**Six-axis industrial robot arm, 35 kg payload**

**Who needs it**
- A firm that rents robots to factories for handling, machine tending and grinding.
- Units change site often, are programmed by newcomers, and do hit things.

**What it must do**
- Carry 35 kg, with the load's centre up to 150 mm ahead of the tool face and 100 mm off its axis.
- Reach 2.58 m from the base's turning axis to the wrist centre.
- Turn a full 360° at the base, and tilt the wrist 110° each way.
- Main axes at 120°/s or more, wrist axes at 220°/s or more.
- Return to a taught point within 0.15 mm.

**Hard use**
- If a main axis runs into its end at full speed with full load and reach (ISO 10218-1), only small parts need renewing.
- The wrist can be exchanged, and the base's grease changed, with the robot bolted down.
- Body IP54; wrist IP67, against coolant and grinding dust.

**Fits with**
- Tools: ISO 9409-1-80-6-M8.
- Our floor plates: eight M20 threads at (±342, ±272) and (±272, ±342) mm from the turning axis, and two 16 mm locating pins 320 mm behind it, 180 mm to each side.
- Our control cabinets, which stand apart: 400 V motor supply, 5 kW over a cycle.
- Grippers: two 8 mm air lines and 24 signal cores, ready at the elbow.

**Limits**
- Base with its connectors: 850 mm wide at most, and 650 mm behind the turning axis.
- Mass up to 850 kg; it is lifted by crane.

**Making it**
- 200 a year.
- The maker is a machine builder. Volumes don't allow hardened steel moulds or dies, and robots are assembled by hand, one at a time.

**Design reasoning**

## What 35 kg at 2.58 m asks

The links are 190 mm from J1 forward to J2, 1,095 mm to J3, then 200 mm up and 1,285 mm along to the wrist centre. Stretched, that is 190 + 1,095 + √(200² + 1,285²) = 2,585 mm. The tool face lies 277 mm further on.

The worst static case is the arm stretched level. With estimated link masses and levers:

- J2: (115 × 0.55 + 107 × 1.2 + 35 × 2.0 + 23 × 2.5 + 35 × 2.82) × 9.81 = 4,100 N m
- J3: (107 × 0.1 + 35 × 0.95 + 23 × 1.42 + 35 × 1.71) × 9.81 = 1,340 N m
- J4 and J5: 343 N × 0.44 m, and 34 N m for the hand itself = 185 N m
- J6: 343 N × 0.1 m = 34 N m

J1's drive lifts no weight, but turns about 950 kg m². Its 4,400 N m peak gives 4.6 rad/s², so it reaches 150°/s in 0.6 s.

## Four choices that set the layout

| Question | Option | At the brief's limits | Result |
|---|---|---|---|
| Holding the arm up | Counterweight 0.5 m behind J2 | 4,100 / (9.81 × 0.5) = 836 kg | Uses up nearly all of the mass limit |
| | Large J2 drive alone | 4,900 N m rated | Chosen |
| Wrist motors | J5's and J6's in the wrist | 7.6 kg × 9.81 × 1.2 m = 89 N m of J3's 220 N m in hand; cables cross J4 and J5 | Rejected |
| | In the elbow, with shafts through the forearm | Nothing electric in the IP67 part | Chosen |
| Cables past J2 and J3 | Hollow reducers | The motor leaves the axis, and a spur pair adds backlash at long levers | Rejected |
| | Loose hoses outside | They snag in rental use | Rejected |
| | Rigid hollow bridges on the free side | Cables cross on the joint's axis and only twist | Chosen |
| J1's end stop | Fixed horn, 11° wide, and lug, 13° wide | 360 − 24 = 336° | Misses the full turn |
| | Horn on a slider that the lug takes along | ±180° | Chosen |

## Six drives

All motors are bought servos with brakes and absolute encoders. All reducers are bought cycloidal units with their own main bearings.

| Axis | Needs, N m | Motor × ratio × efficiency | Rated, N m | Motor speed at full axis speed |
|---|---|---|---|---|
| J1 | acceleration | 19.1 × 115.8 × 0.80 | 1,760 | 2,890 rpm at 150°/s |
| J2 | 4,100 | 48 × 123 × 0.85 | 4,900 (reducer) | 2,870 rpm at 140°/s |
| J3 | 1,340 | 14.3 × 129 × 0.85 | 1,560 | 3,225 rpm at 150°/s |
| J4 | 185 | 3.18 × 96 × 0.80 | 244 | 4,000 rpm at 250°/s |
| J5 | 185 | 3.18 × 82.3 × 0.75 | 195 | 3,430 rpm at 250°/s |
| J6 | 34 | 3.18 × 59.2 × 0.70 | 130 | 3,455 rpm at 350°/s |

J1's reducer is hollow, because the harness climbs through it. Its motor therefore stands beside the axis and drives a centre gear. J2's and J3's motors stand on their axes.

J4's main bearings carry the forearm's tilt: (35 × 1.40 + 23 × 1.11 + 35 × 0.64) × 9.81 = 950 N m, against 1,850 N m allowed. The forearm tube is 142 mm outside with an 8 mm wall. Where its gussets end it sees 750 N m / 107 cm³ = 7 MPa, so it is sized for stiffness.

J5's drive runs through a 35 mm tube shaft, and J6's through an 18 mm shaft inside it. Mitre gears turn both drives at the wrist. The shafts slide with keys into sockets there, so the wrist comes off with eight screws and leaves the shafts behind.

## Sixteen lines through the joints

Six power cables, six encoder cables, the gripper's three lines and an earth wire close to a 40 mm bundle. It passes a guard tube of 70 mm bore in J1. A slack loop leaves about 1.3 m free, which half a turn of J1 twists by 180 / 1.3 = 138° per metre. Eleven lines go on to the elbow.

The bridges' return tubes stand in the plane of the lower arm. They narrow where the arm swings toward them, and J2's travel is placed forward to suit.

## Running into the ends

Each main axis stops by crushing a soft metal buffer held by one screw. The energies and forces below are estimates.

- **J1:** a steel tube takes 3.8 kJ by folding 50 mm, so 3,800 / 0.05 = 76 kN.
- **J2:** an aluminium block, 30 × 30 × 80 mm, ends at about 180 kN. Four 12 mm hardened pins take the blow into the reducer's flange, 180 / 4 = 45 kN each on average. It passes 32 mm outside their centre, so the outermost takes about 78 kN, or 690 MPa in shear.
- **J3:** a smaller block ends at about 145 kN. Two pins under the dog's head, 27 mm apart, are too few: the blow passes 13 mm outside their centre, so one would take about 120 kN, a little more than the 113 kN at which it shears. Thicker pins don't help, as 14 mm ones would leave only 10 − 7 = 3 mm of flange outside them. So two more 12 mm pins stand under the buffers, 114 mm apart. The four take 145 / 4 = 36 kN each on average. The blow passes 20 mm outside their centre, so the worst takes about 50 kN, or 440 MPa in shear.
- **J4's bearings:** J3's crush over 3.6° slows the arm at 2.62² / (2 × 0.063) = 54 rad/s². If the wrist holds, that tilts them with 54 × 141 = 7,600 N m, against 3,700 N m allowed in a stop. J2's stop gives about 4,400 N m and J1's 3,900 N m. The buffers must yield over longer angles, with the bridges further off, or J4 needs a larger reducer.



## Materials and processes at 200 a year

| Pieces | Material | Process | What it asks of the shape |
|---|---|---|---|
| Base | cast iron | cored sand casting, milled | draft, 3 mm machining stock |
| Turret, lower arm | ductile iron | the same | 7 and 8 mm walls, openings for cores and cutters |
| Elbow, forearm, wrist castings, bridges, battery box | aluminium A356 | the same | seats grouped by set-up |
| Shoulder hood, elbow cover | ABS | vacuum forming | sides that release from the tool |
| Spur gears, pinions | 16MnCr5 | turned, hobbed, case-hardened, ground | run-out for the hob |
| Quill, tube, stub and cross shafts | 42CrMo4 | turned, keyways milled | ground seal tracks on the first three |
| Inner shaft | hardened shaft steel | turned at its ends | the hard skin stays under the seal |
| Nose, collar, cap, sleeves, motor plate | aluminium 6061-T6 | turned, drilled | round outlines |
| Stop dogs and slider | 42CrMo4 | milled | few set-ups |
| Lids and flat covers | aluminium, mild steel | laser-cut | flat |

None of this needs a hardened steel mould or die.

The lower arm is iron because its weight has a short lever at J2, and iron is about 2.4 times as stiff as aluminium in the same section. Beyond J3 each kilogram costs more torque, so the castings there are aluminium.

At J2 and J3 the motor's pilot bore and the reducer's recess are cut in one set-up, so the two share an axis.

## Putting it together, and keeping it running

1. Fit the cable tube and J1's slider, buffers and keeper into the base.
2. Screw the J1 reducer into the turret, lower the turret on, and screw it down from below.
3. Fit the J2 and J3 reducers and stop dogs to the lower arm. Hang the arm, then add the lower bridge.
4. Build the elbow aside with J4, hang it, and add the upper bridge.
5. Pull in the harness before its plugs go on, clamp it, and close the arm's hatch and the base's underside.
6. Fit the main motors, the forearm with its shafts, the wrist motors, and then the finished wrist.
7. Fit the plugs, the connector plate, the box lid and the covers.

J1's grease leaves by a plug on the outside of the base. The brake release buttons lie under a box with four screws. Those are too slow when the arm pins someone, so the box has an 80 mm hole over the buttons, shut by a rubber plug that is pulled out by hand. The buttons' board lies 65 mm below the top of the box, within a finger's reach. The buttons are dead until a key switch in the cabinet is turned, so its key stays in it. Two M20 threads in the turret take eye bolts. DIN 580 allows each 860 kg at up to 45°, enough for 743 kg; how level the folded robot hangs is to be worked out.

## Against the brief

| Target | Verdict |
|---|---|
| 35 kg at the stated offset | Met by the other drives on estimated masses; J5 has only 5 % in hand, 185 of 195 N m, and is to be tested; if it falls short, its spur pair needs a higher ratio |
| Reach 2.58 m | Met as drawn, 2,585 mm; to be checked with J2's longer lug |
| Full turn; tilt 110° | Met, ±180° and ±125° |
| 120 and 220°/s | To be tested; the J1, J3 and wrist motors are ordered for the speeds above |
| 0.15 mm return | To be tested, with one direction of approach; from opposite ones, J1's backlash alone would miss it by 0.21 − 0.15 = 0.06 mm |
| Run into the ends | Missed at J3's lower end, where the wrist strikes the turret first, and at J2's forward end, where the elbow strikes the floor first; missed also at J4's bearings, which every stop overloads; the rest to be tested in a crash |
| Wrist exchange, base grease in place | Met: eight screws free the wrist; grease enters at the turret and leaves at the base's side |
| IP54, IP67 | To be tested |
| Tool face, floor plate, gripper lines | Met: six M8 on 80 mm; eight bolt and two pin holes as stated; two 8 mm air ports and 24 poles at the elbow |
| 400 V, 5 kW | 400 V met; cycle power to be tested |
| Base 850 wide, 650 behind | Width met, 750 mm. Behind, 582 mm before the cables are plugged in leaves 68 mm for their hoods and bends; hoods that fit have yet to be chosen |
| 850 kg | Met on estimates: 650 kg planned, 743 kg as the sum of the links; to be weighed |

The points still open, and the misses that must still be cured:

- J1's spur pair has 0.3 mm of backlash. Approached from opposite sides, the stretched wrist can differ by 0.3 / 107.5 / 35 × 2,585 = 0.21 mm, so precise points need one direction of approach. Newcomers won't see to that, so the controller must end every move to such a point from the same side, at some cost in time. I have yet to hear from the buyer whether his cabinets can; if not, J1 needs a pinion without backlash.
- The wrist meets the turret before J3 reaches its lower stop. As drawn, only the controller can guard that end, with a limit that allows for J2's angle. On a level floor the elbow strikes the floor before J2 reaches its forward stop, and J3's upper end is free only in some poses. The lugs that stop J2 and J3 must be longer, so that a buffer is met before the stretched arm strikes the floor or the wrist the turret. Their angles have to be worked out over both joints' travel, and cost working range, but J2 must still bring the stretched arm level for its full reach.
- After a full crush, J2 and J3 have about half a degree left before the arm touches a bridge. On estimated energies that is too little to rely on: the crush must be measured on sample buffers, and the bridges moved away if it runs longer.
- Heavy places in several castings may hold small voids, so I have the first castings X-rayed.

I have yet to draw the longer lugs and the cure for J4's bearings into the model that follows. They hold up the robot's release.

design.py (build123d, millimetres) builds the pieces and their assembly, and ends with product, the parts list, where each made piece names the folder of its shop programs. Its other words: bodies: what moves as one, the first standing still; joins: how the copies of a body hold; joints: a tree, each at 0 in the pose drawn; stops: copies that meet at the end of a range; couples: gears, screws, belts and cables; followers: pushed along until they touch; cables: drawn only; order: each copy with the way it comes from, and how far; show: about six seconds of the product at work; stands: false if it is held, hung or bolted down; mounted: what a wall, door or bench holds; pushed: stays until it is moved on; bends: pressed aside as the other moves; carries: the load of its use; yearly: how many are made in a year; spec: the ratings, loads, sizes and flows of such a product; drives: what moves each axis; tools: tool points with their payload. Part 1 of 5:

FILE: design.py
"""Six-axis industrial robot: 35 kg payload, 2.58 m reach."""

import functools
import math
from collections import namedtuple

from build123d import *


# ---------------------------------------------------------------- axes and pose
J2_X, J2_Z = 190, 728  # shoulder axis, ahead of J1 and above the floor
ARM = 1095  # J2 to J3
OFFSET = 200  # J3 to the forearm axis
FORE = 1285  # J3 to J5 along the forearm
TOOL = 277  # J5 to the tool face
PAYLOAD = 35  # kg
LEAN, DROOP = 9, 20

UP, DOWN, AHEAD, BACK, FAR, NEAR = (0, 0, 1), (0, 0, -1), (1, 0, 0), (-1, 0, 0), (0, 1, 0), (0, -1, 0)


def facing(way, x=0, y=0, z=0):
    """A place whose z axis looks that way."""
    return Location(Plane((x, y, z), x_dir=FAR if way[0] else AHEAD, z_dir=way))


def at(z, turn=0):
    return Pos(0, 0, z) * Rot(0, 0, turn)


FLIP = Rot(180, 0, 0)
ARM_AT = Pos(J2_X, 0, J2_Z) * Rot(0, -LEAN, 0)
ELBOW_AT = ARM_AT * Pos(0, 0, ARM) * Rot(0, LEAN + DROOP, 0)
FOREARM_AT = ELBOW_AT * Pos(0, 0, OFFSET)
WRIST_AT = FOREARM_AT * Pos(FORE, 0, 0)
ALONG = FOREARM_AT * facing(AHEAD)  # z runs down the forearm from J3
BEHIND = WRIST_AT * facing(BACK)  # z runs back up the forearm from J5
ACROSS = WRIST_AT * facing(FAR)  # z runs along J5

# ---------------------------------------------------------------- holes, seats and turned outlines
PITCH = {3: 0.5, 4: 0.7, 5: 0.8, 6: 1, 8: 1.25, 10: 1.5, 12: 1.75, 16: 1.5, 20: 2.5}
CLEARANCE = {3: 3.4, 4: 4.5, 5: 5.5, 6: 6.6, 8: 9, 10: 11, 12: 13.5, 16: 16.5, 20: 22}
TAP_DRILL = {3: 2.5, 4: 3.3, 5: 4.2, 6: 5, 8: 6.8, 10: 8.5, 12: 10.2, 16: 14.5, 20: 17.5}
HEAD = {3: 5.5, 4: 7, 5: 8.5, 6: 10, 8: 13, 10: 16, 12: 18}  # ISO 4762
COUNTERBORE = {4: 8, 5: 10, 6: 11, 8: 15, 10: 18, 12: 20}
FIT = 0.04  # comes off every spigot that slides into its bore
PRESS = 0.03  # interference of a pressed pin, bush or bearing ring; such a bearing has C3 clearance
NIP = 0.01  # interference of a small bearing's ring, k5 or N7
DOWEL_FIT = 0.02  # interference of a diamond pin's shank, and play of its head
PLAY = 0.1  # goes onto a large bore where the mill circles it or its spigot
END_PLAY = 0.1  # of a pair of bearings between two clamped gears, so that the end screws do not load the balls
SHIM = 0.5  # nominal; behind each mitre gear, and chosen on assembly to set its backlash
FLOAT = 1  # a floating bearing can slide so far, for heat and the tolerances of a long shaft
LEAD = 0.5  # lead-in chamfer
POINT = 0.3  # length of a drill's point, in diameters
STOCK = 3  # machining stock on castings

Ring = namedtuple("Ring", "pcd count size dowel", defaults=[0])  # a screw circle; its dowel stands between two screws
Hole = namedtuple("Hole", "place kind d depth")  # it goes from its place toward -z
Seat = namedtuple("Seat", "place d depth clear over lead boss", defaults=[0, 0, STOCK + 1, 0, False])  # a round face or bore; clear: the diameter that is open already, or the boss that stays
Flat = namedtuple("Flat", "place length width")  # a milled pad
Slot = namedtuple("Slot", "place length width depth over", defaults=[0.5])  # round-ended; its floor lies on the place
Turned = namedtuple("Turned", "start outside inside grooves leads", defaults=[(), (), (LEAD, LEAD)])  # steps (diameter, up to z); grooves (root diameter, from z, width); the lead-ins at its two ends
Key = namedtuple("Key", "width height length sunk form", defaults=["A"])  # DIN 6885: A has round ends, B square ones


def around(place, ring):
    return [place * Pos(*polar(ring.pcd / 2, 360 * (k + 0.5) / ring.count)) for k in range(ring.count)]


def dowel_at(place, ring):
    return place * Pos(ring.pcd / 2, 0)


def drilled(places, d, depth):
    return [Hole(p, "drill", d, depth) for p in places]


def cleared(places, size, depth):
    return drilled(places, CLEARANCE[size], depth)


def tapped(places, size, depth):
    return [Hole(p, "tap", size, depth) for p in places]


def reamed(places, d, depth):
    return [Hole(p, "ream", d, depth) for p in places]


def sunk(places, size, depth):
    return [Hole(p, "sink", COUNTERBORE[size], depth) for p in places]


def greased(places, wall):
    """M6 ports for a grease nipple or a plug."""
    return tapped(places, 6, 10) + drilled(places, 4, wall + 1)


def zero_mark(place, depth=5):
    """One of two holes that stand in line across a joint at its zero, where a gauge with two pins drops into them."""
    return reamed([place], 4, depth)


def rim_at(place, r, angle):
    """The place on a drum's outside that looks away from its axis."""
    return place * at(0, angle) * facing(AHEAD, r)


def tapped_ring(place, ring, depth):
    return tapped(around(place, ring), ring.size, depth) + (reamed([dowel_at(place, ring)], ring.dowel, ring.dowel + 1) if ring.dowel else [])


def cleared_ring(place, ring, depth):
    """Screw holes through a flange, seen from its joint face."""
    return cleared(around(place, ring), ring.size, depth + 1) + (reamed([dowel_at(place, ring)], ring.dowel, ring.dowel + 1) if ring.dowel else [])


def pilot_of(hole):
    """Diameter and full depth of the drill that goes first."""
    if hole.kind == "tap":
        return TAP_DRILL[hole.d], hole.depth + 2.5 * PITCH[hole.d]
    return (hole.d - (0.1 if hole.d < 13 else 0.5), hole.depth + 1) if hole.kind == "ream" else (hole.d, hole.depth)


def section(points):
    with BuildSketch(Plane.XZ) as half:
        Polygon(*points, align=None)
    return half.sketch


def spun(place, points):
    """The solid of (radius, z) points about the z axis of a place."""
    return place * Solid.revolve(section(points).face(), 360, Axis.Z)


def drum(place, d, low, high, draft=0):
    """A round boss that narrows by its draft from low to high."""
    return spun(place, [(0, low), (d / 2, low), (d / 2 - abs(high - low) * math.tan(math.radians(draft)), high), (0, high)])


def block(x0, x1, y0, y1, z0, z1):
    return Solid.make_box(x1 - x0, y1 - y0, z1 - z0, Plane((x0, y0, z0)))


def cutter(feature):
    if isinstance(feature, Flat):
        return feature.place * block(-feature.length / 2, feature.length / 2, -feature.width / 2, feature.width / 2, 0, STOCK + 1)
    if isinstance(feature, Slot):
        with BuildSketch() as floor:
            SlotOverall(feature.length, feature.width)
        return feature.place * Solid.extrude(floor.face(), (0, 0, feature.depth + feature.over))
    r = feature.d / 2
    if isinstance(feature, Seat):
        inner, lead, depth = feature.clear / 2 * feature.boss, feature.lead, feature.depth
        if feature.boss:
            return spun(feature.place, [(inner, -depth), (r, -depth), (r, feature.over), (inner - lead, feature.over), (inner - lead, 0), (inner, -lead)])
        wall = [(r, -lead), (r + lead, 0), (r + lead, feature.over)] if lead else [(r, feature.over)]
        return spun(feature.place, [(0, -depth), (r, -depth), *wall, (0, feature.over)])
    d, depth = pilot_of(feature)
    d = feature.d if feature.kind == "ream" and feature.d < 13 else d
    shoulder = depth if feature.kind == "ream" else feature.depth
    step = [(d / 2, -shoulder)] * (shoulder < depth) + [(r, -shoulder)] if d < feature.d else []
    return spun(feature.place, [(0, -depth - POINT * d * (feature.kind != "sink")), (d / 2, -depth), *step, (r, 0.5), (0, 0.5)])


def cut(features):
    """Takes seats, pads, slots and holes out of the part that is being built."""
    for solid in (cutter(f) for f in features if not isinstance(f, Hole)):
        add(solid, mode=Mode.SUBTRACT)
    for kind in ("sink", "drill", "tap", "ream"):
        if solids := [cutter(f) for f in features if isinstance(f, Hole) and f.kind == kind]:
            add(solids, mode=Mode.SUBTRACT)


def corners(piece):
    """The half section of a turned piece without its grooves: up the outside and down the inside, with a lead-in on every outer corner."""
    chains = []
    for steps in (piece.outside, piece.inside or [(0, piece.outside[-1][1])]):
        z, chain = piece.start, []
        for d, end in steps:
            chain += [(d / 2, z), (d / 2, end)]
            z = end
        chains.append(chain)
    sharp, points = chains[0] + chains[1][::-1], []
    for a, b, c in zip(sharp[-1:] + sharp[:-1], sharp, sharp[1:] + sharp[:1]):
        before, after = math.dist(a, b), math.dist(b, c)
        lead = min({piece.start: piece.leads[0], piece.outside[-1][1]: piece.leads[1]}.get(b[1], LEAD), before * 0.4, after * 0.4)
        if b[0] and (b[0] - a[0]) * (c[1] - b[1]) > (b[1] - a[1]) * (c[0] - b[0]):
            points += [tuple(v + (w - v) * lead / length for v, w in zip(b, to)) for to, length in ((a, before), (c, after))]
        else:
            points.append(b)
    return points


def turn(piece):
    """Revolves a turned piece in the part that is being built."""
    revolve(section(corners(piece)), Axis.Z)
    for root, z, width in piece.grooves:
        add(spun(Location(), [(root / 2, z), (root, z), (root, z + width), (root / 2, z + width)]), mode=Mode.SUBTRACT)


def key_at(key, d, z):
    """The floor of a shaft's keyway, which looks along +x."""
    return Location(Plane((d / 2 - key.sunk, 0, z), x_dir=UP, z_dir=AHEAD))


def keyway_length(key):
    return key.length + key.width * (key.form == "B")


def mill_keyway(key, d, z):
    with BuildSketch(key_at(key, d, z)) as slot:
        SlotOverall(keyway_length(key), key.width)
    extrude(slot.sketch, key.height, mode=Mode.SUBTRACT)


def keyway_top(key, d):
    return d / 2 + key.height - key.sunk + 0.3


def broach_keyway(key, d, low, high):
    add(block(0, keyway_top(key, d), -key.width / 2, key.width / 2, low, high), mode=Mode.SUBTRACT)


def rounded_outline(points, plane=Plane.XZ, grow=0):
    """A sketch through (x, y, corner radius) points."""
    with BuildSketch(plane) as outline:
        Polygon(*[p[:2] for p in points], align=None)
        for x, y, radius in points:
            if radius:
                fillet(outline.vertices().sort_by_distance((x, y, 0))[0], radius)
        if grow:
            offset(amount=grow)
    return outline.sketch


def crowned(points, near, far, drafts, edge=0, grow=0, blend=0):
    """A side outline drawn out to y = -near and y = far, with draft both ways from y = 0 and chamfered side edges, whose far ones may be blended."""
    outline = rounded_outline(points, grow=grow).face()
    outline = outline if outline.normal_at().Y > 0 else -outline
    with BuildPart() as body:
        extrude(-outline, near, taper=drafts[0])
        extrude(outline, far, taper=drafts[1])
        if edge:
            sides = body.faces().filter_by(Plane.XZ).sort_by(Axis.Y)
            chamfer(sides[0].edges() + sides[-1].edges(), edge + 0.6 * grow)
        if blend:
            fillet([e for e in body.edges() if e.bounding_box().size.Y < 0.1 and e.center().Y > far / 2], blend + grow)
    return body.part


def on_crown(a, b, run, y, draft, lift=0):
    """The place on a crowned body's face, so far along its outline from corner a toward corner b, anticlockwise."""
    along = (Vector(b[0], 0, b[1]) - Vector(a[0], 0, a[1])).normalized()
    out, slope = Vector(along.Z, 0, -along.X), math.tan(math.radians(draft))
    normal = (out + Vector(0, math.copysign(slope, y), 0)).normalized()
    return Location(Plane(Vector(a[0], y, a[1]) + along * run - out * abs(y) * slope + normal * lift, x_dir=along, z_dir=normal))


def gussets(place, r0, z0, r1, z1, width):
    """Four tapered ribs with rounded backs, that run down a cone from a flange."""
    with BuildPart() as ribs:
        with BuildSketch(Plane.XY.offset(min(z0, z1))):
            with PolarLocations(0, 4):
                Polygon((0, -width * 0.8), (r0 + 1, -width * 0.4), (r0 + 1, width * 0.4), (0, width * 0.8), align=None)
        extrude(amount=abs(z1 - z0))
        add(spun(at(0, 45), [(0, z0), (r0, z0), (r1, z1), (0, z1)]), mode=Mode.INTERSECT)
        fillet([edge for back in ribs.faces().filter_by(GeomType.CONE) for edge in back.edges() if edge.bounding_box().size.Z > 1], width / 5)
    return place * ribs.part.solid()


# ---------------------------------------------------------------- gears
Gear = namedtuple("Gear", "module teeth low high")  # its teeth run from z = low to high; the first one points along +x
Mitre = namedtuple("Mitre", "module teeth face bore hub boss back key")  # back: from the apex to the hub's face
# Each tooth is thinner by so many modules. A wrist mesh has 0.18 mm of backlash, so its centres may close by 0.25: 0.13 for the four pilots between its gears,
#   and the rest for the bores' run-out and the quench. J1's mesh has 0.3 mm, and may close by 0.4. The mitre gears are shimmed, and need less.
PRESSURE_ANGLE, BACKLASH, MITRE_BACKLASH = 20, 0.06, 0.02


def tip_of(gear):
    return gear.module * (gear.teeth + 2)


def flank(module, teeth, thinner):
    """(radius, half the tooth's angle) at the root, at the foot of the involute, half way up and at the tip."""
    involute = lambda a: math.tan(a) - a
    pitch, alpha = module * teeth / 2, math.radians(PRESSURE_ANGLE)
    base, root, tip = pitch * math.cos(alpha), pitch - 1.25 * module, pitch + module
    half = lambda r: (math.pi / 2 - thinner) / teeth + involute(alpha) - involute(math.acos(base / r))
    foot = max(base, root + 0.3 * module)
    return [(root, half(foot) + 0.2 * module / root), *((r, half(r)) for r in (foot, (foot + tip) / 2, tip))]


def hob(gear):
    """Cuts the tooth gaps out of the part that is being built."""
    step = math.pi / gear.teeth
    left, right = ([(r * math.cos(step + side * (step - half)), r * math.sin(step + side * (step - half)))
        for r, half in flank(gear.module, gear.teeth, BACKLASH)] for side in (1, -1))
    with BuildSketch() as gap:
        with BuildLine():
            Polyline(left[1], left[0], right[0], right[1])
            ThreePointArc(*right[1:])
            Polyline(right[3], polar(tip_of(gear) / 2 + gear.module, math.degrees(step)), left[3])
            ThreePointArc(*left[1:])
        make_face()
    solid = Solid.extrude(gap.sketch.face(), (0, 0, gear.high - gear.low))
    add([at(gear.low, 360 * k / gear.teeth) * solid for k in range(gear.teeth)], mode=Mode.SUBTRACT)


def meshed(wheel, turned_by, toward, pinion):
    """The angle at which a pinion stands in mesh with its wheel."""
    return toward + 180 + 180 / pinion.teeth + (toward - turned_by) * wheel.teeth / pinion.teeth


def toe_of(gear):
    pitch = gear.module * gear.teeth / 2
    return (1 - gear.face / (pitch * math.sqrt(2))) * (pitch + 1.25 * gear.module * math.sqrt(0.5))


def mitre_gear(gear):
    pitch, slant = gear.module * gear.teeth / 2, math.sqrt(0.5)
    cone, root = pitch / slant, 1.25 * gear.module * slant
    toe, rim = 1 - gear.face / cone, pitch + root + gear.module
    side = flank(gear.module, gear.teeth / slant, MITRE_BACKLASH)
    side[0] = (side[0][0] - 0.3 * gear.module, side[0][1])
    spot = lambda r, a, k: Vector(pitch + (r * math.cos(a) - cone) * slant, r * math.sin(a), pitch - (r * math.cos(a) - cone) * slant) * k
    ends = [Wire.make_polygon([spot(r, -a, k) for r, a in side] + [spot(r, a, k) for r, a in side[::-1]]) for k in (toe + 0.004, 0.996)]
    with BuildPart() as wheel:
        revolve(section([(gear.bore / 2, toe_of(gear)), (toe * (pitch - root), toe_of(gear)), (pitch - root, pitch + root), (2 * pitch - rim, rim),
            (gear.hub / 2, rim), (gear.hub / 2, gear.back - 1), (gear.boss / 2, gear.back - 1), (gear.boss / 2, gear.back), (gear.bore / 2, gear.back)]),
            Axis.Z)
        with PolarLocations(0, gear.teeth):
            add(Solid.make_loft(ends, True))
        broach_keyway(gear.key, gear.bore, 0, gear.back)
    return wheel.part


# ---------------------------------------------------------------- bought units
KEY_5, KEY_5_SQUARE, KEY_5_LONG = Key(5, 5, 12, 3), Key(5, 5, 12, 3, "B"), Key(5, 5, 20, 3)
KEY_6, KEY_6_LONG, KEY_10 = Key(6, 6, 14, 3.5), Key(6, 6, 25, 3.5), Key(10, 8, 32, 5)
Plug = namedtuple("Plug", "thread length")  # servo connectors
MAIN_PLUG, POWER_PLUG, ENCODER_PLUG = Plug(40, 80), Plug(23, 50), Plug(17, 50)
Motor = namedtuple("Motor", "frame length flange pilot boss ring shaft reach key tap plug")  # z = 0 is the mounting face; the shaft points to +z
J1_MOTOR = Motor(180, 250, 20, 114.3, 4, Ring(200, 4, 12), 35, 68, KEY_10, 12, MAIN_PLUG)
J2_MOTOR = J1_MOTOR._replace(length=340)
J3_MOTOR = Motor(130, 255, 14, 110, 5, Ring(145, 4, 8), 22, 55, KEY_6_LONG, 6, POWER_PLUG)
WRIST_MOTOR = Motor(80, 175, 10, 70, 3, Ring(90, 4, 5), 19, 35, KEY_6_LONG, 6, POWER_PLUG)
COLLAR = 5  # a motor shaft's shoulder stands so far out
SOCKET_BACK, SOCKET_THREAD, SOCKET_WALL = 55, 10, 2.5

# z = 0 is the output face; the case's flange lies between z = -front and z = -seat
Reducer = namedtuple("Reducer", "flange body carrier length front seat case output hub shut")
J1_REDUCER = Reducer(370, 320, 260, 102, 55, 80, Ring(345, 16, 10, 10), Ring(210, 12, 12, 10), 110, False)
J2_REDUCER = Reducer(325, 280, 240, 115, 38, 68, Ring(303, 16, 12, 10), Ring(200, 16, 12, 10), 60, True)
J3_REDUCER = Reducer(242, 200, 170, 100, 64, 84, Ring(222, 12, 10, 8), Ring(140, 12, 12, 8), 45, True)
J4_REDUCER = Reducer(180, 150, 132, 68, 32, 46, Ring(165, 12, 6, 6), Ring(108, 8, 8, 6), 64, False)  # the kind with tapered roller main bearings
J5_REDUCER = Reducer(186, 156, 142, 58, 14, 28, Ring(171, 12, 6, 6), Ring(124, 12, 6, 6), 30, False)
J6_REDUCER = Reducer(152, 116, 104, 52, 20, 32, Ring(137, 8, 5, 5), Ring(80, 4, 8, 6), 26, False)
RATIO = {"J1": 35, "J2": 123, "J3": 129, "J4": 36, "J5": 57, "J6": 41}
PILOT = 3  # depth of the recess that centres a carrier
RUN = 0.1  # play inside a bought unit

Bearing = namedtuple("Bearing", "bore outside width")
B6002, B6902, B6903, B6806, B6910 = Bearing(15, 32, 9), Bearing(15, 28, 7), Bearing(17, 30, 7), Bearing(30, 42, 7), Bearing(50, 72, 12)
B6703, B6812, B6820 = Bearing(17, 23, 4), Bearing(60, 78, 10), Bearing(100, 125, 13)
J1_SEAL, J2_SEAL, J3_SEAL, NOSE_SEAL = Bearing(80, 100, 10), Bearing(60, 80, 8), Bearing(45, 62, 8), Bearing(150, 180, 13)  # DIN 3760
QUILL_SEAL, J5_SEAL, J6_SEAL = Bearing(48, 72, 8), Bearing(65, 85, 8), Bearing(100, 120, 12)
TUBE_SEAL, INNER_SEAL, STUB_SEAL = Bearing(32, 45, 7), Bearing(18, 24, 4), Bearing(17, 24, 7)
V_RING, V_RING_STRETCH = Bearing(126, 140, 10.5), 3  # size 130, as fitted; it is stretched onto its seat
Circlip = namedtuple("Circlip", "groove thickness slot width")  # DIN 471
CLIP_30, CLIP_40, CLIP_50 = Circlip(28.6, 1.5, 1.6, 3.5), Circlip(37.5, 1.75, 1.85, 4.4), Circlip(47, 2, 2.15, 5.1)
WASHER_5, WASHER_6, END_WASHER, WASHER_12 = Bearing(5.3, 20, 2), Bearing(6.4, 17, 3), Bearing(6.4, 25, 4), Bearing(13, 45, 6)
HARD_WASHER, SHIM_15, SHIM_20, SHIM_40 = Bearing(13, 20, 2), Bearing(15, 21, SHIM), Bearing(20, 28, SHIM), Bearing(40, 50, SHIM)  # ISO 7092, DIN 988
SUPPORT_WASHER = Bearing(37, 47, 2.5)  # DIN 988 S
CORD, GLAND_DEPTH, GLAND_WIDTH = 3, 2.4, 4.15  # O-rings and their grooves
BUNDLE, UPPER_BUNDLE, CLAMP_WALL, CLAMP_WIDTH, CLAMP_SCREW, CLAMP_LEGS = 40, 31, 2.5, 15, 30, 2  # P-clips, closed on all 16 lines and on the 11 that go to the elbow
BUMPER, BUMPER_PROUD = (8, 6), 1  # polyurethane plug: diameter and length
CLINCH_HOLE = 8.7
LUG_PALM, LUG_THICK, LUG_TUBE, LUG_END = 10, 1.7, 5.5, 18  # earth lug for 6 mm2
LARGE_MITRE = Mitre(2.5, 32, 12, 40, 58, 54, 56, KEY_6)
INPUT_MITRE = LARGE_MITRE._replace(bore=20)
SMALL_MITRE = Mitre(2, 20, 8, 15, 26, 21, 34, KEY_5_SQUARE)
SHORT = 0.6  # a shaft ends so far inside its hub, so that the end screw clamps
SMALL_END, INPUT_END = round(toe_of(SMALL_MITRE) + SHORT, 1), round(toe_of(INPUT_MITRE) + SHORT, 1)
SMALL_KEY_Z, LARGE_KEY_Z = 22, 45


def motor_key_z(motor):
    return motor.reach - 2 - motor.key.length / 2


def plug_of(motor, side):
    return motor.plug if side > 0 else ENCODER_PLUG


def socket_at(motor, side):
    return Pos(motor.frame / 2 + motor.plug.thread / 2 + SOCKET_WALL, side * (plug_of(motor, side).thread / 2 + 2 * SOCKET_WALL), SOCKET_BACK - motor.length) * FLIP


def rotor_of(motor, play=0):
    r, core = motor.shaft / 2 + 2.5 + play, motor.frame * 0.24 + play * 5
    return [(0, 25 - motor.length - play), (r, 25 - motor.length - play), (r, -0.6 * motor.length - play), (core, -0.6 * motor.length - play),
        (core, play - 25), (r, play - 25), (r, COLLAR + play), (0, COLLAR + play)]


def motor_case(motor):
    frame, stator, brake = motor.frame, 0.62 * motor.length, motor.length - 35
    with BuildPart() as case:
        with BuildSketch():
            Rectangle(frame, frame)
            Circle(motor.ring.pcd / 2 + 1.4 * motor.ring.size, mode=Mode.INTERSECT)
        extrude(amount=-motor.flange)
        with BuildSketch():  # stator and brake, fluted for the screws
            Rectangle(frame - 2, frame - 2)
            with Locations(*[Pos(*polar(motor.ring.pcd / 2 + frame / 8, 45 + 90 * k)) for k in range(4)]):
                Circle(frame / 8 + motor.ring.size + 1, mode=Mode.SUBTRACT)
        extrude(amount=-brake)
        add(spun(Location(), [(frame / 2 - 3, -stator), (frame, -stator), (frame, -stator - 2), (frame / 2 - 3, -stator - 2)]), mode=Mode.SUBTRACT)
        add(drum(Location(), frame * 0.72, -brake, -motor.length, 5))  # encoder cap
        add(drum(Location(), motor.pilot - FIT, 0, motor.boss))
        add(block(frame / 2 - 2, frame / 2 + motor.plug.thread + 2 * SOCKET_WALL, -ENCODER_PLUG.thread - 3 * SOCKET_WALL, motor.plug.thread + 3 * SOCKET_WALL,
            SOCKET_BACK - motor.length, SOCKET_BACK + 26 - motor.length))
        add([drum(socket_at(motor, side), plug_of(motor, side).thread, 0, SOCKET_THREAD) for side in (1, -1)])
        revolve(section(rotor_of(motor, RUN / 2)), Axis.Z, mode=Mode.SUBTRACT)
        add([drum(p, CLEARANCE[motor.ring.size], 0, -motor.flange) for p in around(Location(), motor.ring)], mode=Mode.SUBTRACT)
    return case.part


def motor_end(motor):
    return tapped([at(motor.reach)], motor.tap, 3 * motor.tap)


def motor_shaft(motor):
    with BuildPart() as shaft:
        revolve(section(rotor_of(motor)), Axis.Z)
        turn(Turned(0, [(motor.shaft - 0.01, motor.reach)]))
        mill_keyway(motor.key, motor.shaft, motor_key_z(motor))
        cut(motor_end(motor))
    return shaft.part


def servo_plug(size):
    d, length = size
    with BuildPart() as plug:
        turn(Turned(0, [(d + 4, 18), (d + 1, length - 10), (d - 2, length)], [(d, SOCKET_THREAD + 1), (0, length)]))
    return plug.part


def ribbed(d, low, high, middle, play=0):
    r = d / 2 + play
    return [(0, low), (r, low), (r, middle - 6 - play), (r + 3, middle - 6 - play), (r + 3, middle + 6 + play), (r, middle + 6 + play), (r, high), (0, high)]


def reducer_case(unit, holes=()):
    with BuildPart() as case:
        turn(Turned(-unit.length, [(unit.body - FIT, -unit.seat), (unit.flange - FIT, -unit.front), (unit.body - FIT, -PILOT - 2)]))
        revolve(section(ribbed(unit.carrier, (5 if unit.shut else -1) - unit.length, 0, -unit.length / 2, RUN / 2)), Axis.Z, mode=Mode.SUBTRACT)
        cut([*cleared_ring(at(-unit.seat) * FLIP, unit.case, unit.seat - unit.front), *holes])
    return case.part


def output_holes(unit):
    return tapped_ring(Location(), unit.output, 2 * unit.output.size + 2)


def reducer_carrier(unit, features):
    with BuildPart() as carrier:
        revolve(section(ribbed(unit.carrier - FIT, (6 if unit.shut else 1) - unit.length, 0, -unit.length / 2)), Axis.Z)
        revolve(section(ribbed(unit.hub, -unit.length, 1, -unit.length / 2, RUN / 2)), Axis.Z, mode=Mode.SUBTRACT)
        cut(features)
    return carrier.part


def grease_ways(unit, spots):
    """They lead through the carrier's face to the gears."""
    return drilled([Pos(x, -y) for x, y in spots], 4, unit.length / 3)


def reducer_hub(unit, top=-8):
    revolve(section(ribbed(unit.hub, (6 if unit.shut else 0) - unit.length, top, -unit.length / 2)), Axis.Z)


def keyed_input(unit, motor, gap):
    """The input sleeve that takes a motor's shaft; gap: from the output face to the motor's."""
    with BuildPart() as sleeve:
        reducer_hub(unit, gap - 9)
        chamfer(sleeve.edges().group_by(Axis.Z)[-1], 2.5)  # leads the seal's lip on
        add(drum(Location(), motor.shaft, gap, gap - motor.reach - 2), mode=Mode.SUBTRACT)
        broach_keyway(motor.key, motor.shaft, gap - motor.reach - 2, gap)
    return sleeve.part


def input_end(apex, end, tap):
    return tapped([at(end - apex) * FLIP], tap, 2.5 * tap)


def shaft_input(unit, apex, gear, end, key_z, tap):
    """The input shaft that takes a mitre gear; apex: from the output face to the gear's apex."""
    with BuildPart() as shaft:
        reducer_hub(unit)
        turn(Turned(end - apex, [(gear.bore - 0.01, gear.back + SHIM - apex), (gear.bore + 7, 1 - unit.length)]))
        mill_keyway(gear.key, gear.bore, key_z - apex)
        cut(input_end(apex, end, tap))
    return shaft.part


@functools.cache
def bearing_ring(size, outer):
    race, play, lip = size.bore + 0.32 * (size.outside - size.bore), RUN * outer, size.outside - 0.3 * (size.outside - size.bore)
    track = [(race + play, size.width / 3 - play / 2), (race + 3 + play, 2 * size.width / 3 + play / 2), (race + play, size.width - outer)]
    with BuildPart() as ring:
        turn(Turned(0, [(size.outside, size.width)], [(lip, 1), *track, (lip, size.width)]) if outer else Turned(0, track, [(size.bore, size.width)]))
    return ring.part


def lip_seal(size):
    """Its closed back lies on z = 0; its open side, toward +z, must face the grease."""
    r, out, w = size.bore / 2, size.outside / 2, size.width
    k, j = min(1, (out - r) / 7), min(1, w / 7)  # a slim seal has a slimmer lip and case
    with BuildPart() as seal:
        revolve(section([(r + 1.5 * k, 0), (out, 0), (out, w), (out - 2 * k, w), (out - 2 * k, 2 * j), (r + 3.5 * k, 2 * j), (r + 3 * k, w - j), (r + 0.8 * k, w - j),
            (r, w - 2.5 * j), (r + 1.5 * k, w - 4.5 * j)]), Axis.Z)
    return seal.part


def make_v_ring():
    """Its back lies on z = 0, and its lip is bent back by the face that it runs on."""
    r, out, w = (V_RING.bore - V_RING_STRETCH) / 2, V_RING.outside / 2, V_RING.width + 0.3
    with BuildPart() as ring:
        revolve(section([(r, 0), (out - 2, 0), (out, 6), (out - 5, 6.5), (out, w - 0.8), (out - 0.5, w), (r, 7.9)]), Axis.Z)
    return ring.part


def make_stop_bumper():
    with BuildPart() as plug:
        turn(Turned(0, [BUMPER]))
    return plug.part


def o_ring(groove):
    with BuildPart() as ring:
        Torus(groove / 2 + CORD / 2, CORD / 2)
    return ring.part


def circlip(size):
    with BuildPart() as ring:
        with BuildSketch():
            with Locations((0.2 * size.width, 0)):
                Circle(size.groove / 2 + 0.8 * size.width)
            Circle(size.groove / 2, mode=Mode.SUBTRACT)
            Rectangle(size.groove, size.width + 1, align=(Align.MAX, Align.CENTER), mode=Mode.SUBTRACT)
        extrude(amount=size.thickness)
    return ring.part


@functools.cache
def washer(size):
    with BuildPart() as ring:
        with BuildSketch():
            Circle(size.outside / 2)
            Circle(size.bore / 2, mode=Mode.SUBTRACT)
        extrude(amount=size.width)
    return ring.part


@functools.cache
def parallel_key(key):
    with BuildPart() as bar:
        with BuildSketch():
            (SlotOverall if key.form == "A" else Rectangle)(key.length, key.width)
        extrude(amount=key.height)
    return bar.part


def hex_socket(z, across, depth):
    with BuildSketch(Plane.XY.offset(z)) as socket:
        RegularPolygon(across / 2, 6, major_radius=False)
    extrude(socket.sketch, -depth, mode=Mode.SUBTRACT)


@functools.cache
def screw(d, length):
    with BuildPart() as cap:
        revolve(section([(0, -length), (d / 2 - 0.5, -length), (d / 2, 0.5 - length), (d / 2, 0), (HEAD[d] / 2, 0), (HEAD[d] / 2, 0.9 * d),
            (HEAD[d] / 2 - 0.1 * d, d), (0, d)]), Axis.Z)
        hex_socket(d, round(0.8 * d * 2) / 2, 0.55 * d)
    return cap.part


@functools.cache
def button_screw(d, length):
    with BuildPart() as button:
        revolve(section([(0, -length), (d / 2 - 0.5, -length), (d / 2, 0.5 - length), (d / 2, 0), (0.95 * d, 0), (0.95 * d, 0.1 * d), (0.75 * d, 0.35 * d),
            (0.4 * d, 0.55 * d), (0, 0.55 * d)]), Axis.Z)
        hex_socket(0.55 * d, 0.6 * d, 0.3 * d)
    return button.part


@functools.cache
def set_screw(d, length):
    with BuildPart() as grub:
        turn(Turned(-length, [(d, 0)]))
        hex_socket(0, d / 2, 0.4 * d)
    return grub.part


@functools.cache
def dowel(d, length):
    with BuildPart() as pin:
        turn(Turned(0, [(d, length)]))
    return pin.part


@functools.cache
def diamond_pin(d, length, flank=30):
    """Its round shank, p6, is pressed in. Its head, f7, is relieved to two lands, a quarter of its diameter wide, which bear along y only."""
    slope, land = math.tan(math.radians(flank)), d / 8
    tip = math.sqrt(d * d / 4 - land * land) + land / slope
    with BuildPart() as pin:
        turn(Turned(0, [(d + DOWEL_FIT, length / 2), (d - DOWEL_FIT, length)]))
        with BuildSketch(Plane.XY.offset(length / 2)):
            Circle(d)
            Polygon((tip * slope, 0), (0, tip), (-tip * slope, 0), (0, -tip), align=None, mode=Mode.SUBTRACT)
        extrude(amount=length / 2, mode=Mode.SUBTRACT)
    return pin.part


def hardened_pin(d, length, lead=2.5):
    """ISO 8734: each end has a lead of 15 degrees."""
    end = d / 2 - lead * math.tan(math.radians(15))
    with BuildPart() as pin:
        revolve(section([(0, 0), (end, 0), (d / 2, lead), (d / 2, length - lead), (end, length), (0, length)]), Axis.Z)
    return pin.part


def hexagon(across, low, high):
    with BuildSketch(Plane.XY.offset(low)) as flats:
        RegularPolygon(across / 2, 6, major_radius=False)
    extrude(flats.sketch, high - low)


def make_grease_nipple():
    with BuildPart() as nipple:
        revolve(section([(1, -5.5), (3, -5.5), (3, 3), (2.2, 6), (3.2, 8), (2, 10), (1, 10)]), Axis.Z)
        hexagon(7, 0, 3)
    return nipple.part


def bundle_up(bundle):
    return bundle / 2 + CLAMP_WALL


def cable_clamp(bundle):
    """The screw stands at the origin, and the bundle runs along y."""
    with BuildPart() as clip:
        with BuildSketch(Plane.XZ):
            with Locations((-CLAMP_SCREW, bundle_up(bundle))):
                Circle(bundle_up(bundle))
            Polygon((-CLAMP_SCREW - 3, 0), (8, 0), (8, CLAMP_LEGS), (-CLAMP_SCREW - 3, CLAMP_LEGS), align=None)
            with Locations((-CLAMP_SCREW, bundle_up(bundle))):
                Circle(bundle / 2, mode=Mode.SUBTRACT)
        extrude(amount=CLAMP_WIDTH / 2, both=True)
        Cylinder(3.2, 3 * CLAMP_LEGS, mode=Mode.SUBTRACT)
    return clip.part


def make_earth_lug():
    """The screw stands at the origin, and the wire leaves along x."""
    with BuildPart() as lug:
        with BuildSketch():
            Circle(LUG_PALM / 2)
            Rectangle(LUG_END - 6, LUG_TUBE - 1, align=(Align.MIN, Align.CENTER))
            Circle(3.2, mode=Mode.SUBTRACT)
        extrude(amount=LUG_THICK)
        add(drum(facing(BACK, LUG_END, 0, LUG_TUBE / 2), LUG_TUBE, 0, 8))
        add(drum(facing(BACK, LUG_END, 0, LUG_TUBE / 2), 3.8, 0, 6), mode=Mode.SUBTRACT)
    return lug.part


def make_clinch_nut():
    with BuildPart() as nut:
        revolve(section([(3, -0.9), (CLINCH_HOLE / 2, -0.9), (CLINCH_HOLE / 2, 0), (5.5, 0), (5.5, 4), (3, 4)]), Axis.Z)
    return nut.part


# ---------------------------------------------------------------- end stops
J1_RANGE, J2_RANGE, J3_RANGE = (-180, 180), (LEAN - 65, LEAN + 160), (-171, 89)
OVERRUN = 0.5  # a stop is met so many degrees past the controller's limit
#   J1, 3.8 kJ: the steel tube folds by 50 mm at 76 kN, in 13.5 degrees
#   J2, 3.3 kJ: the block of 1050 aluminium flows at 105 to 135 MPa, and is upset to 54 mm in 9.5 degrees; 180 kN at the end; the lower bridge is 10 away
#   J3, 0.8 kJ: the block of 3003 aluminium flows at 150 to 180 MPa, and is upset to 18 mm in 3.6 degrees; 145 kN at the end; the upper bridge is 4.1 away
Buffer = namedtuple("Buffer", "wide high long radius angle wall", defaults=[0])  # its middle lies at that radius, and at that angle from the middle of its dog or slider
J1_BUFFER, J2_BUFFER, J3_BUFFER = Buffer(25, 25, 80, 211, 32, 3), Buffer(30, 30, 80, 156.5, 31), Buffer(18, 34, 25, 110.5, 28)
BUFFER_SCREW, BUFFER_SCREW_IN, BUFFER_CORNER = 4, 7, 4.5  # the screw stands so far in from one end; the corner is the tube's


def buffer_screw(buffer, z):
    return Pos(0, BUFFER_SCREW_IN - buffer.long / 2, z)


def buffer_holes(buffer):
    return cleared([buffer_screw(buffer, buffer.high)], BUFFER_SCREW, buffer.high + 1)


def stop_buffer(buffer):
    """It lies on z = 0, along y."""
    with BuildPart() as part:
        with BuildSketch(Plane.XZ):
            with Locations((0, buffer.high / 2)):
                if buffer.wall:
                    RectangleRounded(buffer.wide, buffer.high, BUFFER_CORNER)
                    offset(amount=-buffer.wall, mode=Mode.SUBTRACT)
                else:
                    Rectangle(buffer.wide, buffer.high)
        extrude(amount=buffer.long / 2, both=True)
        cut(buffer_holes(buffer))
    return part.part


def make_j1_buffer():
    return stop_buffer(J1_BUFFER)


def make_j2_buffer():
    return stop_buffer(J2_BUFFER)


def make_j3_buffer():
    return stop_buffer(J3_BUFFER)


def buffer_places(buffer, z, swing=0):
    """The one that the lower end of the range meets, and the other; their screws stand at the ends that face each other."""
    return [at(z, side * (swing + buffer.angle)) * Pos(buffer.radius, 0) * at(0, 90 - 90 * side) for side in (-1, 1)]


def sector(inner, outer, half, grow=0):
    """Part of a ring; its ends lie at that angle, each moved outward by grow."""
    ends = [polar(r, side * (half + math.degrees(math.asin(grow / r)))) for r in (inner, outer) for side in (-1, 1)]
    with BuildSketch() as outline:
        with BuildLine():
            ThreePointArc(ends[0], (inner, 0), ends[1])
            Line(ends[1], ends[3])
            ThreePointArc(ends[3], (outer, 0), ends[2])
            Line(ends[2], ends[0])
        make_face()
        fillet(outline.vertices(), 1)
    return outline.sketch


def wedge(half, grow, low, high):
    """The room between two planes through the z axis, each moved outward by grow."""
    apex = Vector(-grow / math.sin(math.radians(half)), 0, low)
    return Solid.extrude(Face(Wire.make_polygon([apex, *(apex + Vector(polar(500, a)) for a in (-half, half))])), (0, 0, high - low))


# J2 and J3: a dog on the reducer's case, with a buffer on a ledge at each end, swings to either end of one lug of the casting on the carrier; z runs up from the
#   case's flange. Hardened pins, each of which shears at 113 kN, take the blow into the flange, and two of the case's screws hold the dog down.
Dog = namedtuple("Dog", "unit inner outer buffer ledge pins")  # ledge: its length; pins: their angles each way
J2_DOG, J3_DOG = Dog(J2_REDUCER, 141, 176, J2_BUFFER, 30, (3.75, 22.5)), Dog(J3_REDUCER, 101, 120.5, J3_BUFFER, 33, (7, 31))
LEDGE, DOG_PIN, DOG_PIN_LONG, DOG_PIN_SUNK, LUG_DRAFT = 13, 12, 26, 12.5, 2  # the ledge lifts a buffer over the next screw's head
DOG_PIN_PLAY = 0.2  # in the flange, so that all pins go in at once; a blow slides the dog until they bear


def dog_top(dog):
    return LEDGE + dog.buffer.high


def dog_outline(dog, ledge=0):
    return sector(dog.inner, dog.outer, dog.buffer.angle, ledge - dog.buffer.long / 2)


def dog_screws(dog):
    screws = around(at(dog_top(dog)), dog.unit.case)
    return [screws[0], screws[-1]]


def dog_pins(dog):
    return [Pos(*polar(dog.unit.case.pcd / 2, side * angle)) for angle in dog.pins for side in (-1, 1)]


def dog_underside(dog):
    """A pin's hole is blind under the dog's head. In a ledge it goes through, and the buffer shuts it."""
    head = dog_outline(dog).face()
    return ([Hole(p * FLIP, "ream", DOG_PIN, DOG_PIN_SUNK - 1 if head.is_inside(p.position) else LEDGE) for p in dog_pins(dog)]
            + tapped([p * buffer_screw(dog.buffer, 0) * FLIP for p in buffer_places(dog.buffer, 0)], BUFFER_SCREW, LEDGE + 2))


def dog_holes(dog):
    return cleared(dog_screws(dog), dog.unit.case.size, dog_top(dog) + 1)


def stop_dog(dog):
    with BuildPart() as part:
        extrude(dog_outline(dog, dog.ledge), LEDGE, dir=UP)
        extrude(dog_outline(dog), dog_top(dog), dir=UP)
        cut(dog_underside(dog) + dog_holes(dog))
    return part.part


def make_j2_stop_dog():
    return stop_dog(J2_DOG)


def make_j3_stop_dog():
    return stop_dog(J3_DOG)


def stop_lug(dog, travel, profile, spread=0):
    """It fills what a dog that turns so far leaves of the circle, and so many degrees more each way; profile: its (radius, z) outline."""
    half = 180 - (travel[1] - travel[0]) / 2 - OVERRUN - dog.buffer.angle + spread
    with BuildPart() as lug:
        revolve(section(profile), Axis.Z)
        for side in (1, -1):
            end = Plane((0, -side * dog.buffer.long / 2, 0), z_dir=(0, side, -math.tan(math.radians(LUG_DRAFT))))
            split(bisect_by=Plane(at(dog_top(dog), side * half) * end.location), keep=Keep.BOTTOM)
    return at(0, sum(travel) / 2 + 180) * lug.part.solid()


# J1 turns a full circle, so a lug under the turret meets the horn of a slider, and takes it along a greased track in the base until its shoe meets a buffer.
#   The shoe is three times as long as the horn is pushed above the track, and a keeper plate holds it down.
TRACK_Z, SHOE_R, SHOE_HIGH, HORN_R, HORN_HALF, HORN_TOP, J1_LUG_HALF, J1_LUG_LOW = 175, (200, 227), 25, (204, 223), 5.5, 237, 6.5, 218
SLIDER_AT, SLIDER_SWING, GUIDE_PLAY, SHOE_LIFT = at(TRACK_Z, 180), HORN_HALF + J1_LUG_HALF + OVERRUN, 0.1, 0.3
KEEPER_Z, KEEPER_THICK, KEEPER_R, KEEPER_HALF, KEEPER_SLOT = SHOE_HIGH + SHOE_LIFT, 8, (187, 240), 38, 32  # heights are from the track
KEEPER_SCREWS = [Pos(*polar(r, angle)) for r in (KEEPER_R[0] + 6, KEEPER_R[1] - 6) for angle in (-29, -10, 0, 10, 29)]
KEEPER_AT, KEEPER_HOLES = SLIDER_AT * at(KEEPER_Z), cleared([p * at(KEEPER_THICK) for p in KEEPER_SCREWS], 6, KEEPER_THICK + 1)
BED_R, BED_Z, SHELF_FLOOR, SHELF_END = (195, 231), -1, 16, 28  # the buffers' cast beds, and the walls under and behind them
J1_BUFFERS = [SLIDER_AT * p * at(0, 180) for p in buffer_places(J1_BUFFER, BED_Z, SLIDER_SWING)]
# Two plugs in the horn's faces soften its knock in daily work; under more load they go flush, and metal bears
BUMPERS = [at((J1_LUG_LOW + HORN_TOP) / 2 - TRACK_Z, way[1] * HORN_HALF) * facing(way, sum(HORN_R) / 2) for way in (NEAR, FAR)]
BUMPER_HOLES = drilled(BUMPERS, BUMPER[0], BUMPER[1] - BUMPER_PROUD)


def shoe_outline():
    return sector(*SHOE_R, J1_BUFFER.angle, -J1_BUFFER.long / 2)


def horn_outline():
    return sector(*HORN_R, HORN_HALF)


def make_j1_stop_slider():
    with BuildPart() as slider:
        extrude(shoe_outline(), SHOE_HIGH, dir=UP)
        extrude(horn_outline(), HORN_TOP - TRACK_Z, dir=UP)
        cut(BUMPER_HOLES)
    return slider.part


def arc_slot(inner, outer, half):
    with BuildSketch() as slot:
        with BuildLine(mode=Mode.PRIVATE) as track:
            CenterArc((0, 0), (inner + outer) / 2, -half, 2 * half)
        SlotArc(track.edge(), outer - inner)
    return slot.face()


def keeper_outline():
    with BuildSketch() as keeper:
        add(sector(*KEEPER_R, KEEPER_HALF))
        add(arc_slot(HORN_R[0] - 0.5, HORN_R[1] + 0.5, KEEPER_SLOT), mode=Mode.SUBTRACT)
    return keeper.sketch


def make_slider_keeper():
    return plate(keeper_outline(), KEEPER_THICK, KEEPER_HOLES)


# ---------------------------------------------------------------- base
FOOT, FOOT_CORNER, FOOT_TOP, FOOT_UNDER, FOOT_PARTING = 750, 90, 32, 8, 26
GATE = (110, 6)  # the foot of the gate, which is milled flush
FOOT_PAD, FOOT_RECESS, FOOT_RIM, FOOT_SPOKE = 140, 21, 22, 140  # the hollow under the foot, and the solid spokes to its pads
FLOOR_BOLTS = [(sx * a, sy * b) for sx in (1, -1) for sy in (1, -1) for a, b in ((342, 272), (272, 342))]
LOCATORS = [(-320, 180), (-320, -180)]
DRUM_R, DRUM_TOP, DRUM_WALL, FLARE_R, FLARE_TOP = 247, 213, 9, 284, 90
LUG_AT, LUG_ANGLES, LUG_D, LUG_TOP = 246, (0, 90, 270), 120, 88
DECK_UNDER, J1_Z, DECK_PAD, DECK_WEB = 125, 150, 280, 13  # the web thickens from the drum to the pad
TUBE_D, TUBE_BORE, TUBE_TOP, TUBE_RING = 80, 70, 350, Ring(108, 4, 6)
BOX_REAR, BOX_HALF, BOX_TOP, BOX_WALL, BOX_FLOOR, BOX_FRONT, BOX_END_WALL = -548, 115, 148, 8, 16, -264, 20
BOX_MOUTH, BOX_WINDOW = (-520, -296, 84), (82, 24, 128)  # x0, x1, half width; half width, z0, z1
LID, LID_EDGE = 6, 3
LID_SCREWS = [(x, y) for x in (-534, -410, -282) for y in (99, -99)]
PANEL, PANEL_HIGH = 5, 132  # the connector plate is screwed down all round, every 50 mm, onto a milled face
PANEL_SCREWS = [(y, z) for y in (-97, 97) for z in (28, 76, 124)] + [(y, z) for y in (-50, 0, 50) for z in (17, 135)]
BASE_CLAMP, BASE_EARTH = Pos(-345, -CLAMP_SCREW) * at(BOX_FLOOR + 14, -90), Pos(-430, 66) * at(BOX_FLOOR + 14, 180)
GASKET, GASKET_SQUEEZED, FOAM, FOAM_SQUEEZED = 1.5, 1.25, 3, 2
BOTTOM_RING, BOTTOM_RIM, BOTTOM_THICK = Ring(562, 12, 5), 11, 2  # the cover under the base
# The grease leaves J1 at its lowest point, and runs out through a rib of the deck to a plug on the far side of the drum
OUTLET_R, OUTLET_ANGLE, OUTLET_BORE, OUTLET_RIB, OUTLET_THREAD, OUTLET_PLUG = 118, 60, 14, 28, 16, 10
J1_OUTLET, OUTLET_AT = polar(OUTLET_R, OUTLET_ANGLE), rim_at(at((DECK_UNDER + J1_Z) / 2), DRUM_R + 2, OUTLET_ANGLE)


def base_outer():
    with BuildPart() as base:
        with BuildSketch(Plane.XY.offset(FOOT_PARTING)) as foot:
            RectangleRounded(FOOT, FOOT, FOOT_CORNER)
        extrude(foot.sketch, FOOT_TOP - FOOT_PARTING, taper=30)
        extrude(-foot.sketch.face(), FOOT_PARTING - FOOT_UNDER, taper=2)
        for turn_by in range(0, 360, 90):  # a pad under each corner
            far, inner = FOOT / 2 - 2, FOOT / 2 - FOOT_PAD
            pad = rounded_outline([(inner, inner, 20), (inner, far, 10), (far, far, FOOT_CORNER), (far, inner, 10)], Plane.XY.offset(FOOT_UNDER)).face()
            add(Rot(0, 0, turn_by) * Solid.extrude_taper(pad if pad.normal_at().Z < 0 else -pad, (0, 0, -FOOT_UNDER - STOCK), 3))
        revolve(section([(0, FOOT_PARTING), (FLARE_R + 8, FOOT_PARTING), (FLARE_R + 7, FOOT_TOP - 1), (FLARE_R - 2, FOOT_TOP + 6), (DRUM_R + 7, FLARE_TOP - 8),
            (DRUM_R + 3, FLARE_TOP + 6), (DRUM_R, DRUM_TOP), (0, DRUM_TOP)]), Axis.Z)
        for angle in LUG_ANGLES:
            add(spun(Pos(*polar(LUG_AT, angle)), [(0, FOOT_PARTING), (LUG_D / 2 + 10, FOOT_PARTING), (LUG_D / 2 - 3, FOOT_TOP + 5), (LUG_D / 2 - 22, LUG_TOP - 10),
                (LUG_D / 2 - 28, LUG_TOP - 3), (LUG_D / 2 - 38, LUG_TOP), (0, LUG_TOP)]))
        with BuildSketch(Plane.XY.offset(FOOT_PARTING)) as trough:
            with Locations((BOX_REAR - 20, 0)):
                Rectangle(-BOX_REAR - 150, 2 * BOX_HALF, align=(Align.MIN, Align.CENTER))
        extrude(trough.sketch, BOX_TOP + STOCK - FOOT_PARTING, taper=1)
        extrude(-trough.sketch.face(), FOOT_PARTING - FOOT_UNDER - 1, taper=2)
        with BuildSketch(Plane.XY.offset(FOOT_UNDER - 1), mode=Mode.PRIVATE) as hollow:
            RectangleRounded(FOOT - 2 * FOOT_RIM, FOOT - 2 * FOOT_RIM, 10)
            Circle(FLARE_R + 10, mode=Mode.SUBTRACT)
            with GridLocations(FOOT - FOOT_PAD, FOOT - FOOT_PAD, 2, 2):
                Rectangle(FOOT_PAD + 8, FOOT_PAD + 8, mode=Mode.SUBTRACT)
            with PolarLocations(0, 2, 45, 180):
                Rectangle(2 * FOOT, FOOT_SPOKE, mode=Mode.SUBTRACT)
            Rectangle(FOOT, 2 * BOX_HALF + 180, align=(Align.MAX, Align.CENTER), mode=Mode.SUBTRACT)
        for face in hollow.sketch.faces():
            extrude(face, FOOT_RECESS - FOOT_UNDER + 1, taper=5, mode=Mode.SUBTRACT)
    return base.part


def hoop(inner, outer, low, high):
    return spun(Location(), [(inner, low), (outer, low), (outer, high), (inner, high)])


def stop_shelf():
    """The shelf for J1's slider, with stock in its track and a bed for each buffer; and the hollow under it."""
    half, reach, low, high = SLIDER_SWING + J1_BUFFER.angle, J1_BUFFER.long / 2, DECK_UNDER - TRACK_Z, KEEPER_Z + STOCK
    with BuildPart() as shelf:
        add(hoop(KEEPER_R[0] - 1, DRUM_R, low, high) & wedge(half, reach + SHELF_END, low, high))
        add(hoop(SHOE_R[0] + STOCK, SHOE_R[1] - STOCK, STOCK, high) & wedge(half, 0, low, high), mode=Mode.SUBTRACT)
        add((hoop(*BED_R, BED_Z, high) & wedge(half, reach, low, high)) - wedge(half, -reach - 2, low, high), mode=Mode.SUBTRACT)
    hollow = hoop(HORN_R[0], DRUM_R - DRUM_WALL, low, BED_Z - SHELF_FLOOR) & wedge(half, reach + SHELF_END / 2, low, high)
    return SLIDER_AT * shelf.part.solid(), SLIDER_AT * hollow


def stop_track():
    """The outline and depth of the keeper's seat on each wall, and of the track that guides the shoe."""
    pockets = [(KEEPER_R[0] - 5, HORN_R[0] + 1, KEEPER_Z + STOCK + 1, KEEPER_Z), (HORN_R[1] - 1, KEEPER_R[1] + 2, DRUM_TOP - TRACK_Z, KEEPER_Z),
        (SHOE_R[0] - GUIDE_PLAY, SHOE_R[1] + GUIDE_PLAY, KEEPER_Z + 1, 0)]
    return [(SLIDER_AT * at(top) * arc_slot(inner, outer, KEEPER_HALF + 1), top - floor) for inner, outer, top, floor in pockets]

def base_cores():
    inside, web, (shelf, hollow) = DRUM_R - DRUM_WALL, J1_Z - 2, stop_shelf()
    rib = drum(OUTLET_AT, OUTLET_RIB, -2, OUTLET_R + 8 - DRUM_R)
    with BuildPart() as lower:  # the room under the deck, and the cable trough
        revolve(section([(0, -30), (FLARE_R - 16, -30), (FLARE_R - 14, FOOT_PARTING), (inside + 3, FLARE_TOP - 8), (inside + 2, web - DECK_WEB - 8),
            (inside - 6, web - DECK_WEB), (DECK_PAD / 2 - 16, DECK_UNDER - STOCK), (TUBE_D / 2 - STOCK, DECK_UNDER - STOCK), (TUBE_D / 2 - STOCK, J1_Z + 10),
            (0, J1_Z + 10)]), Axis.Z)
        add(hollow)
        add(block(BOX_REAR + BOX_END_WALL, -FLARE_R + 4, BOX_WALL + 2 - BOX_HALF, BOX_HALF - BOX_WALL - 2, BOX_FLOOR, BOX_TOP - 16))
        add(block(-FLARE_R, -150, -BOX_MOUTH[2], BOX_MOUTH[2], BOX_FLOOR, DECK_UNDER - 10))
        add(block(BOX_MOUTH[0], BOX_MOUTH[1], -BOX_MOUTH[2], BOX_MOUTH[2], BOX_FLOOR + 30, BOX_TOP + 40))
        add(block(BOX_REAR - STOCK - 1, BOX_REAR + BOX_END_WALL + 1, -BOX_WINDOW[0], BOX_WINDOW[0], *BOX_WINDOW[1:]))
        add(block(BOX_REAR - 30, BOX_REAR - STOCK, -BOX_HALF - 1, BOX_HALF + 1, 0, BOX_TOP + STOCK + 1))
        add([drum(BASE_CLAMP, 44, -16, 0, 10), drum(BASE_EARTH, 28, -16, 0, 10), rib], mode=Mode.SUBTRACT)
    with BuildPart() as upper:
        revolve(section([(0, J1_Z + PILOT + STOCK), (DECK_PAD / 2, J1_Z + PILOT + STOCK), (DECK_PAD / 2 + 8, web), (inside - 6, web), (inside + 4, web + 10),
            (inside + 1, DRUM_TOP + 30), (0, DRUM_TOP + 30)]), Axis.Z)
        add([shelf, rib], mode=Mode.SUBTRACT)
    return [lower.part, upper.part]


BASE_UNDERSIDE = [Flat(facing(DOWN, sx * (FOOT - FOOT_PAD) / 2, sy * (FOOT - FOOT_PAD) / 2), FOOT_PAD, FOOT_PAD) for sx in (1, -1)
    for sy in (1, -1)] + [Seat(facing(DOWN, z=DECK_UNDER), DECK_PAD - 16, clear=TUBE_D - 10)]
BASE_TOP = [Seat(at(J1_Z + PILOT), DECK_PAD + 12, clear=TUBE_D - 10), Seat(at(J1_Z + PILOT), J1_REDUCER.carrier + PLAY, PILOT, TUBE_D - 10, lead=LEAD),
    Seat(at(J1_Z), TUBE_D, J1_Z - DECK_UNDER + 1, TUBE_D - 2 * STOCK, lead=LEAD),
            Flat(Pos((BOX_REAR - 4 + BOX_FRONT) / 2, 0, BOX_TOP), BOX_FRONT - BOX_REAR + 4, 2 * BOX_HALF + 18)]
BASE_REAR = [Flat(facing(BACK, BOX_REAR, 0, (FOOT_UNDER + BOX_TOP) / 2), 2 * BOX_HALF + 18, BOX_TOP - FOOT_UNDER + 14)]
BASE_HOLD_DOWNS = [Pos(0, y, J1_Z - 2) for y in (190, -190)]  # for the mill's clamping screws, and then plugged
BASE_LOCATORS = [Pos(x, y, FOOT_TOP) for x, y in LOCATORS]
BASE_HOLES = (cleared([Pos(x, y, FOOT_TOP) for x, y in FLOOR_BOLTS], 20, FOOT_TOP + 1) + reamed(BASE_LOCATORS, 16, FOOT_TOP - FOOT_UNDER + 1)
              + cleared_ring(at(J1_Z), J1_REDUCER.output, J1_Z - DECK_UNDER) + tapped_ring(facing(DOWN, z=DECK_UNDER), TUBE_RING, 13)
              + tapped([Pos(x, y, BOX_TOP) for x, y in LID_SCREWS], 6, 12) + tapped([facing(BACK, BOX_REAR, y, z) for y, z in PANEL_SCREWS], 5, 12)
              + tapped([BASE_CLAMP, BASE_EARTH], 6, 12) + tapped(BASE_HOLD_DOWNS, 10, DECK_WEB + 9) + tapped_ring(facing(DOWN, z=FOOT_UNDER), BOTTOM_RING, 10)
              + tapped([OUTLET_AT], OUTLET_THREAD, OUTLET_PLUG + 4) + drilled([OUTLET_AT], OUTLET_BORE, DRUM_R + 5 - OUTLET_R) + drilled([Pos(*J1_OUTLET, J1_Z)], 6, 10)
              + tapped([KEEPER_AT * p for p in KEEPER_SCREWS], 6, 14) + tapped([p * buffer_screw(J1_BUFFER, 0) for p in J1_BUFFERS], BUFFER_SCREW, 11.5)
              + zero_mark(rim_at(at(DRUM_TOP - 10), DRUM_R + 0.3, 90))
              + drilled([rim_at(at(J1_Z + 3), DRUM_R + 2, 100)], 8, 22))  # drains what runs in at the seam


def make_base():
    with BuildPart() as base:
        add(base_outer())
        add(block(FOOT / 2 - 5, FOOT / 2, -GATE[0] / 2, GATE[0] / 2, FOOT_PARTING - GATE[1] / 2, FOOT_PARTING + GATE[1] / 2))
        for core in base_cores():
            add(core, mode=Mode.SUBTRACT)
        for outline, depth in stop_track():
            extrude(outline, depth, dir=DOWN, mode=Mode.SUBTRACT)
        cut(BASE_UNDERSIDE + BASE_TOP + BASE_REAR + BASE_HOLES)
    return base.part


def bottom_outline(gasket=False):
    with BuildSketch() as cover:
        Circle(BOTTOM_RING.pcd / 2 + BOTTOM_RIM)
        if gasket:
            Circle(BOTTOM_RING.pcd / 2 - BOTTOM_RIM, mode=Mode.SUBTRACT)
        with Locations(*around(Location(), BOTTOM_RING)):
            Circle(CLEARANCE[BOTTOM_RING.size] / 2, mode=Mode.SUBTRACT)
    return cover.sketch


def make_bottom_cover():
    return plate(bottom_outline(), BOTTOM_THICK)


def make_bottom_gasket():
    return plate(bottom_outline(True), FOAM)


TUBE_FLANGE = 6
CABLE_TUBE = Turned(-TUBE_FLANGE, [(TUBE_RING.pcd + 16, 0), (TUBE_D - FIT, TUBE_TOP - DECK_UNDER)], [(TUBE_BORE, TUBE_TOP - DECK_UNDER)])
CABLE_TUBE_HOLES = cleared_ring(facing(DOWN, z=-TUBE_FLANGE), TUBE_RING, TUBE_FLANGE)


def make_cable_tube():
    with BuildPart() as tube:
        turn(CABLE_TUBE)
        cut(CABLE_TUBE_HOLES)
    return tube.part


def make_tube_bush():
    """It lines one mouth of the cable tube, and its flange lies on z = 0."""
    r, lip, high = TUBE_BORE / 2, TUBE_D / 2 - 1, 6
    with BuildPart() as bush:
        revolve(section([(r - 4, -20), (r - 1, -20), (r, -18), (r, 0), (lip, 0), (lip, high), (r - 4, high)]), Axis.Z)
        fillet(bush.edges().group_by(Axis.Z)[-1].sort_by(SortBy.RADIUS)[0], high)
    return bush.part


# the battery box and what it holds; it also guards the brake release buttons, which are reached through a hole with a rubber plug
CASE_X, CASE_LENGTH, CASE_WIDTH, CASE_HEIGHT, CASE_WALL, CASE_FLANGE, CASE_FOOT = -388, 196, 120, 75, 4, 18, 5
CASE_SCREWS = [(x, y) for x in (-75, 75) for y in (-CASE_WIDTH / 2 - 10, CASE_WIDTH / 2 + 10)]
SPOT_FACE, CASE_SEAT = 11, CASE_FOOT - 1.5  # the screws' heads bear on cut faces
BOARD, BOARD_POSTS, BOARD_X, POST = (130, 100, 1.6), [(x, y) for x in (-60, 60) for y in (-45, 45)], CASE_X + 24, 10
BOARD_SOCKETS, BOARD_PEGS = [(-44, 0), (-44, 29)], [(-9.25, 36.25), (37.25, 24.25)]  # brakes and encoder backup; the cell holder's pegs
GROMMET_X, GROMMET_HOLE, GROMMET_BORE = CASE_X - 68, 20, 13
LID_HOLES = tapped([Pos(CASE_X + x, y, LID) for x, y in CASE_SCREWS], 5, LID + 2) + tapped([Pos(BOARD_X + x, y, LID) for x, y in BOARD_POSTS], 3, LID + 1.5)


def plate(outline, thickness, holes=()):
    with BuildPart() as sheet:
        extrude(outline, thickness)
        cut(holes)
    return sheet.part
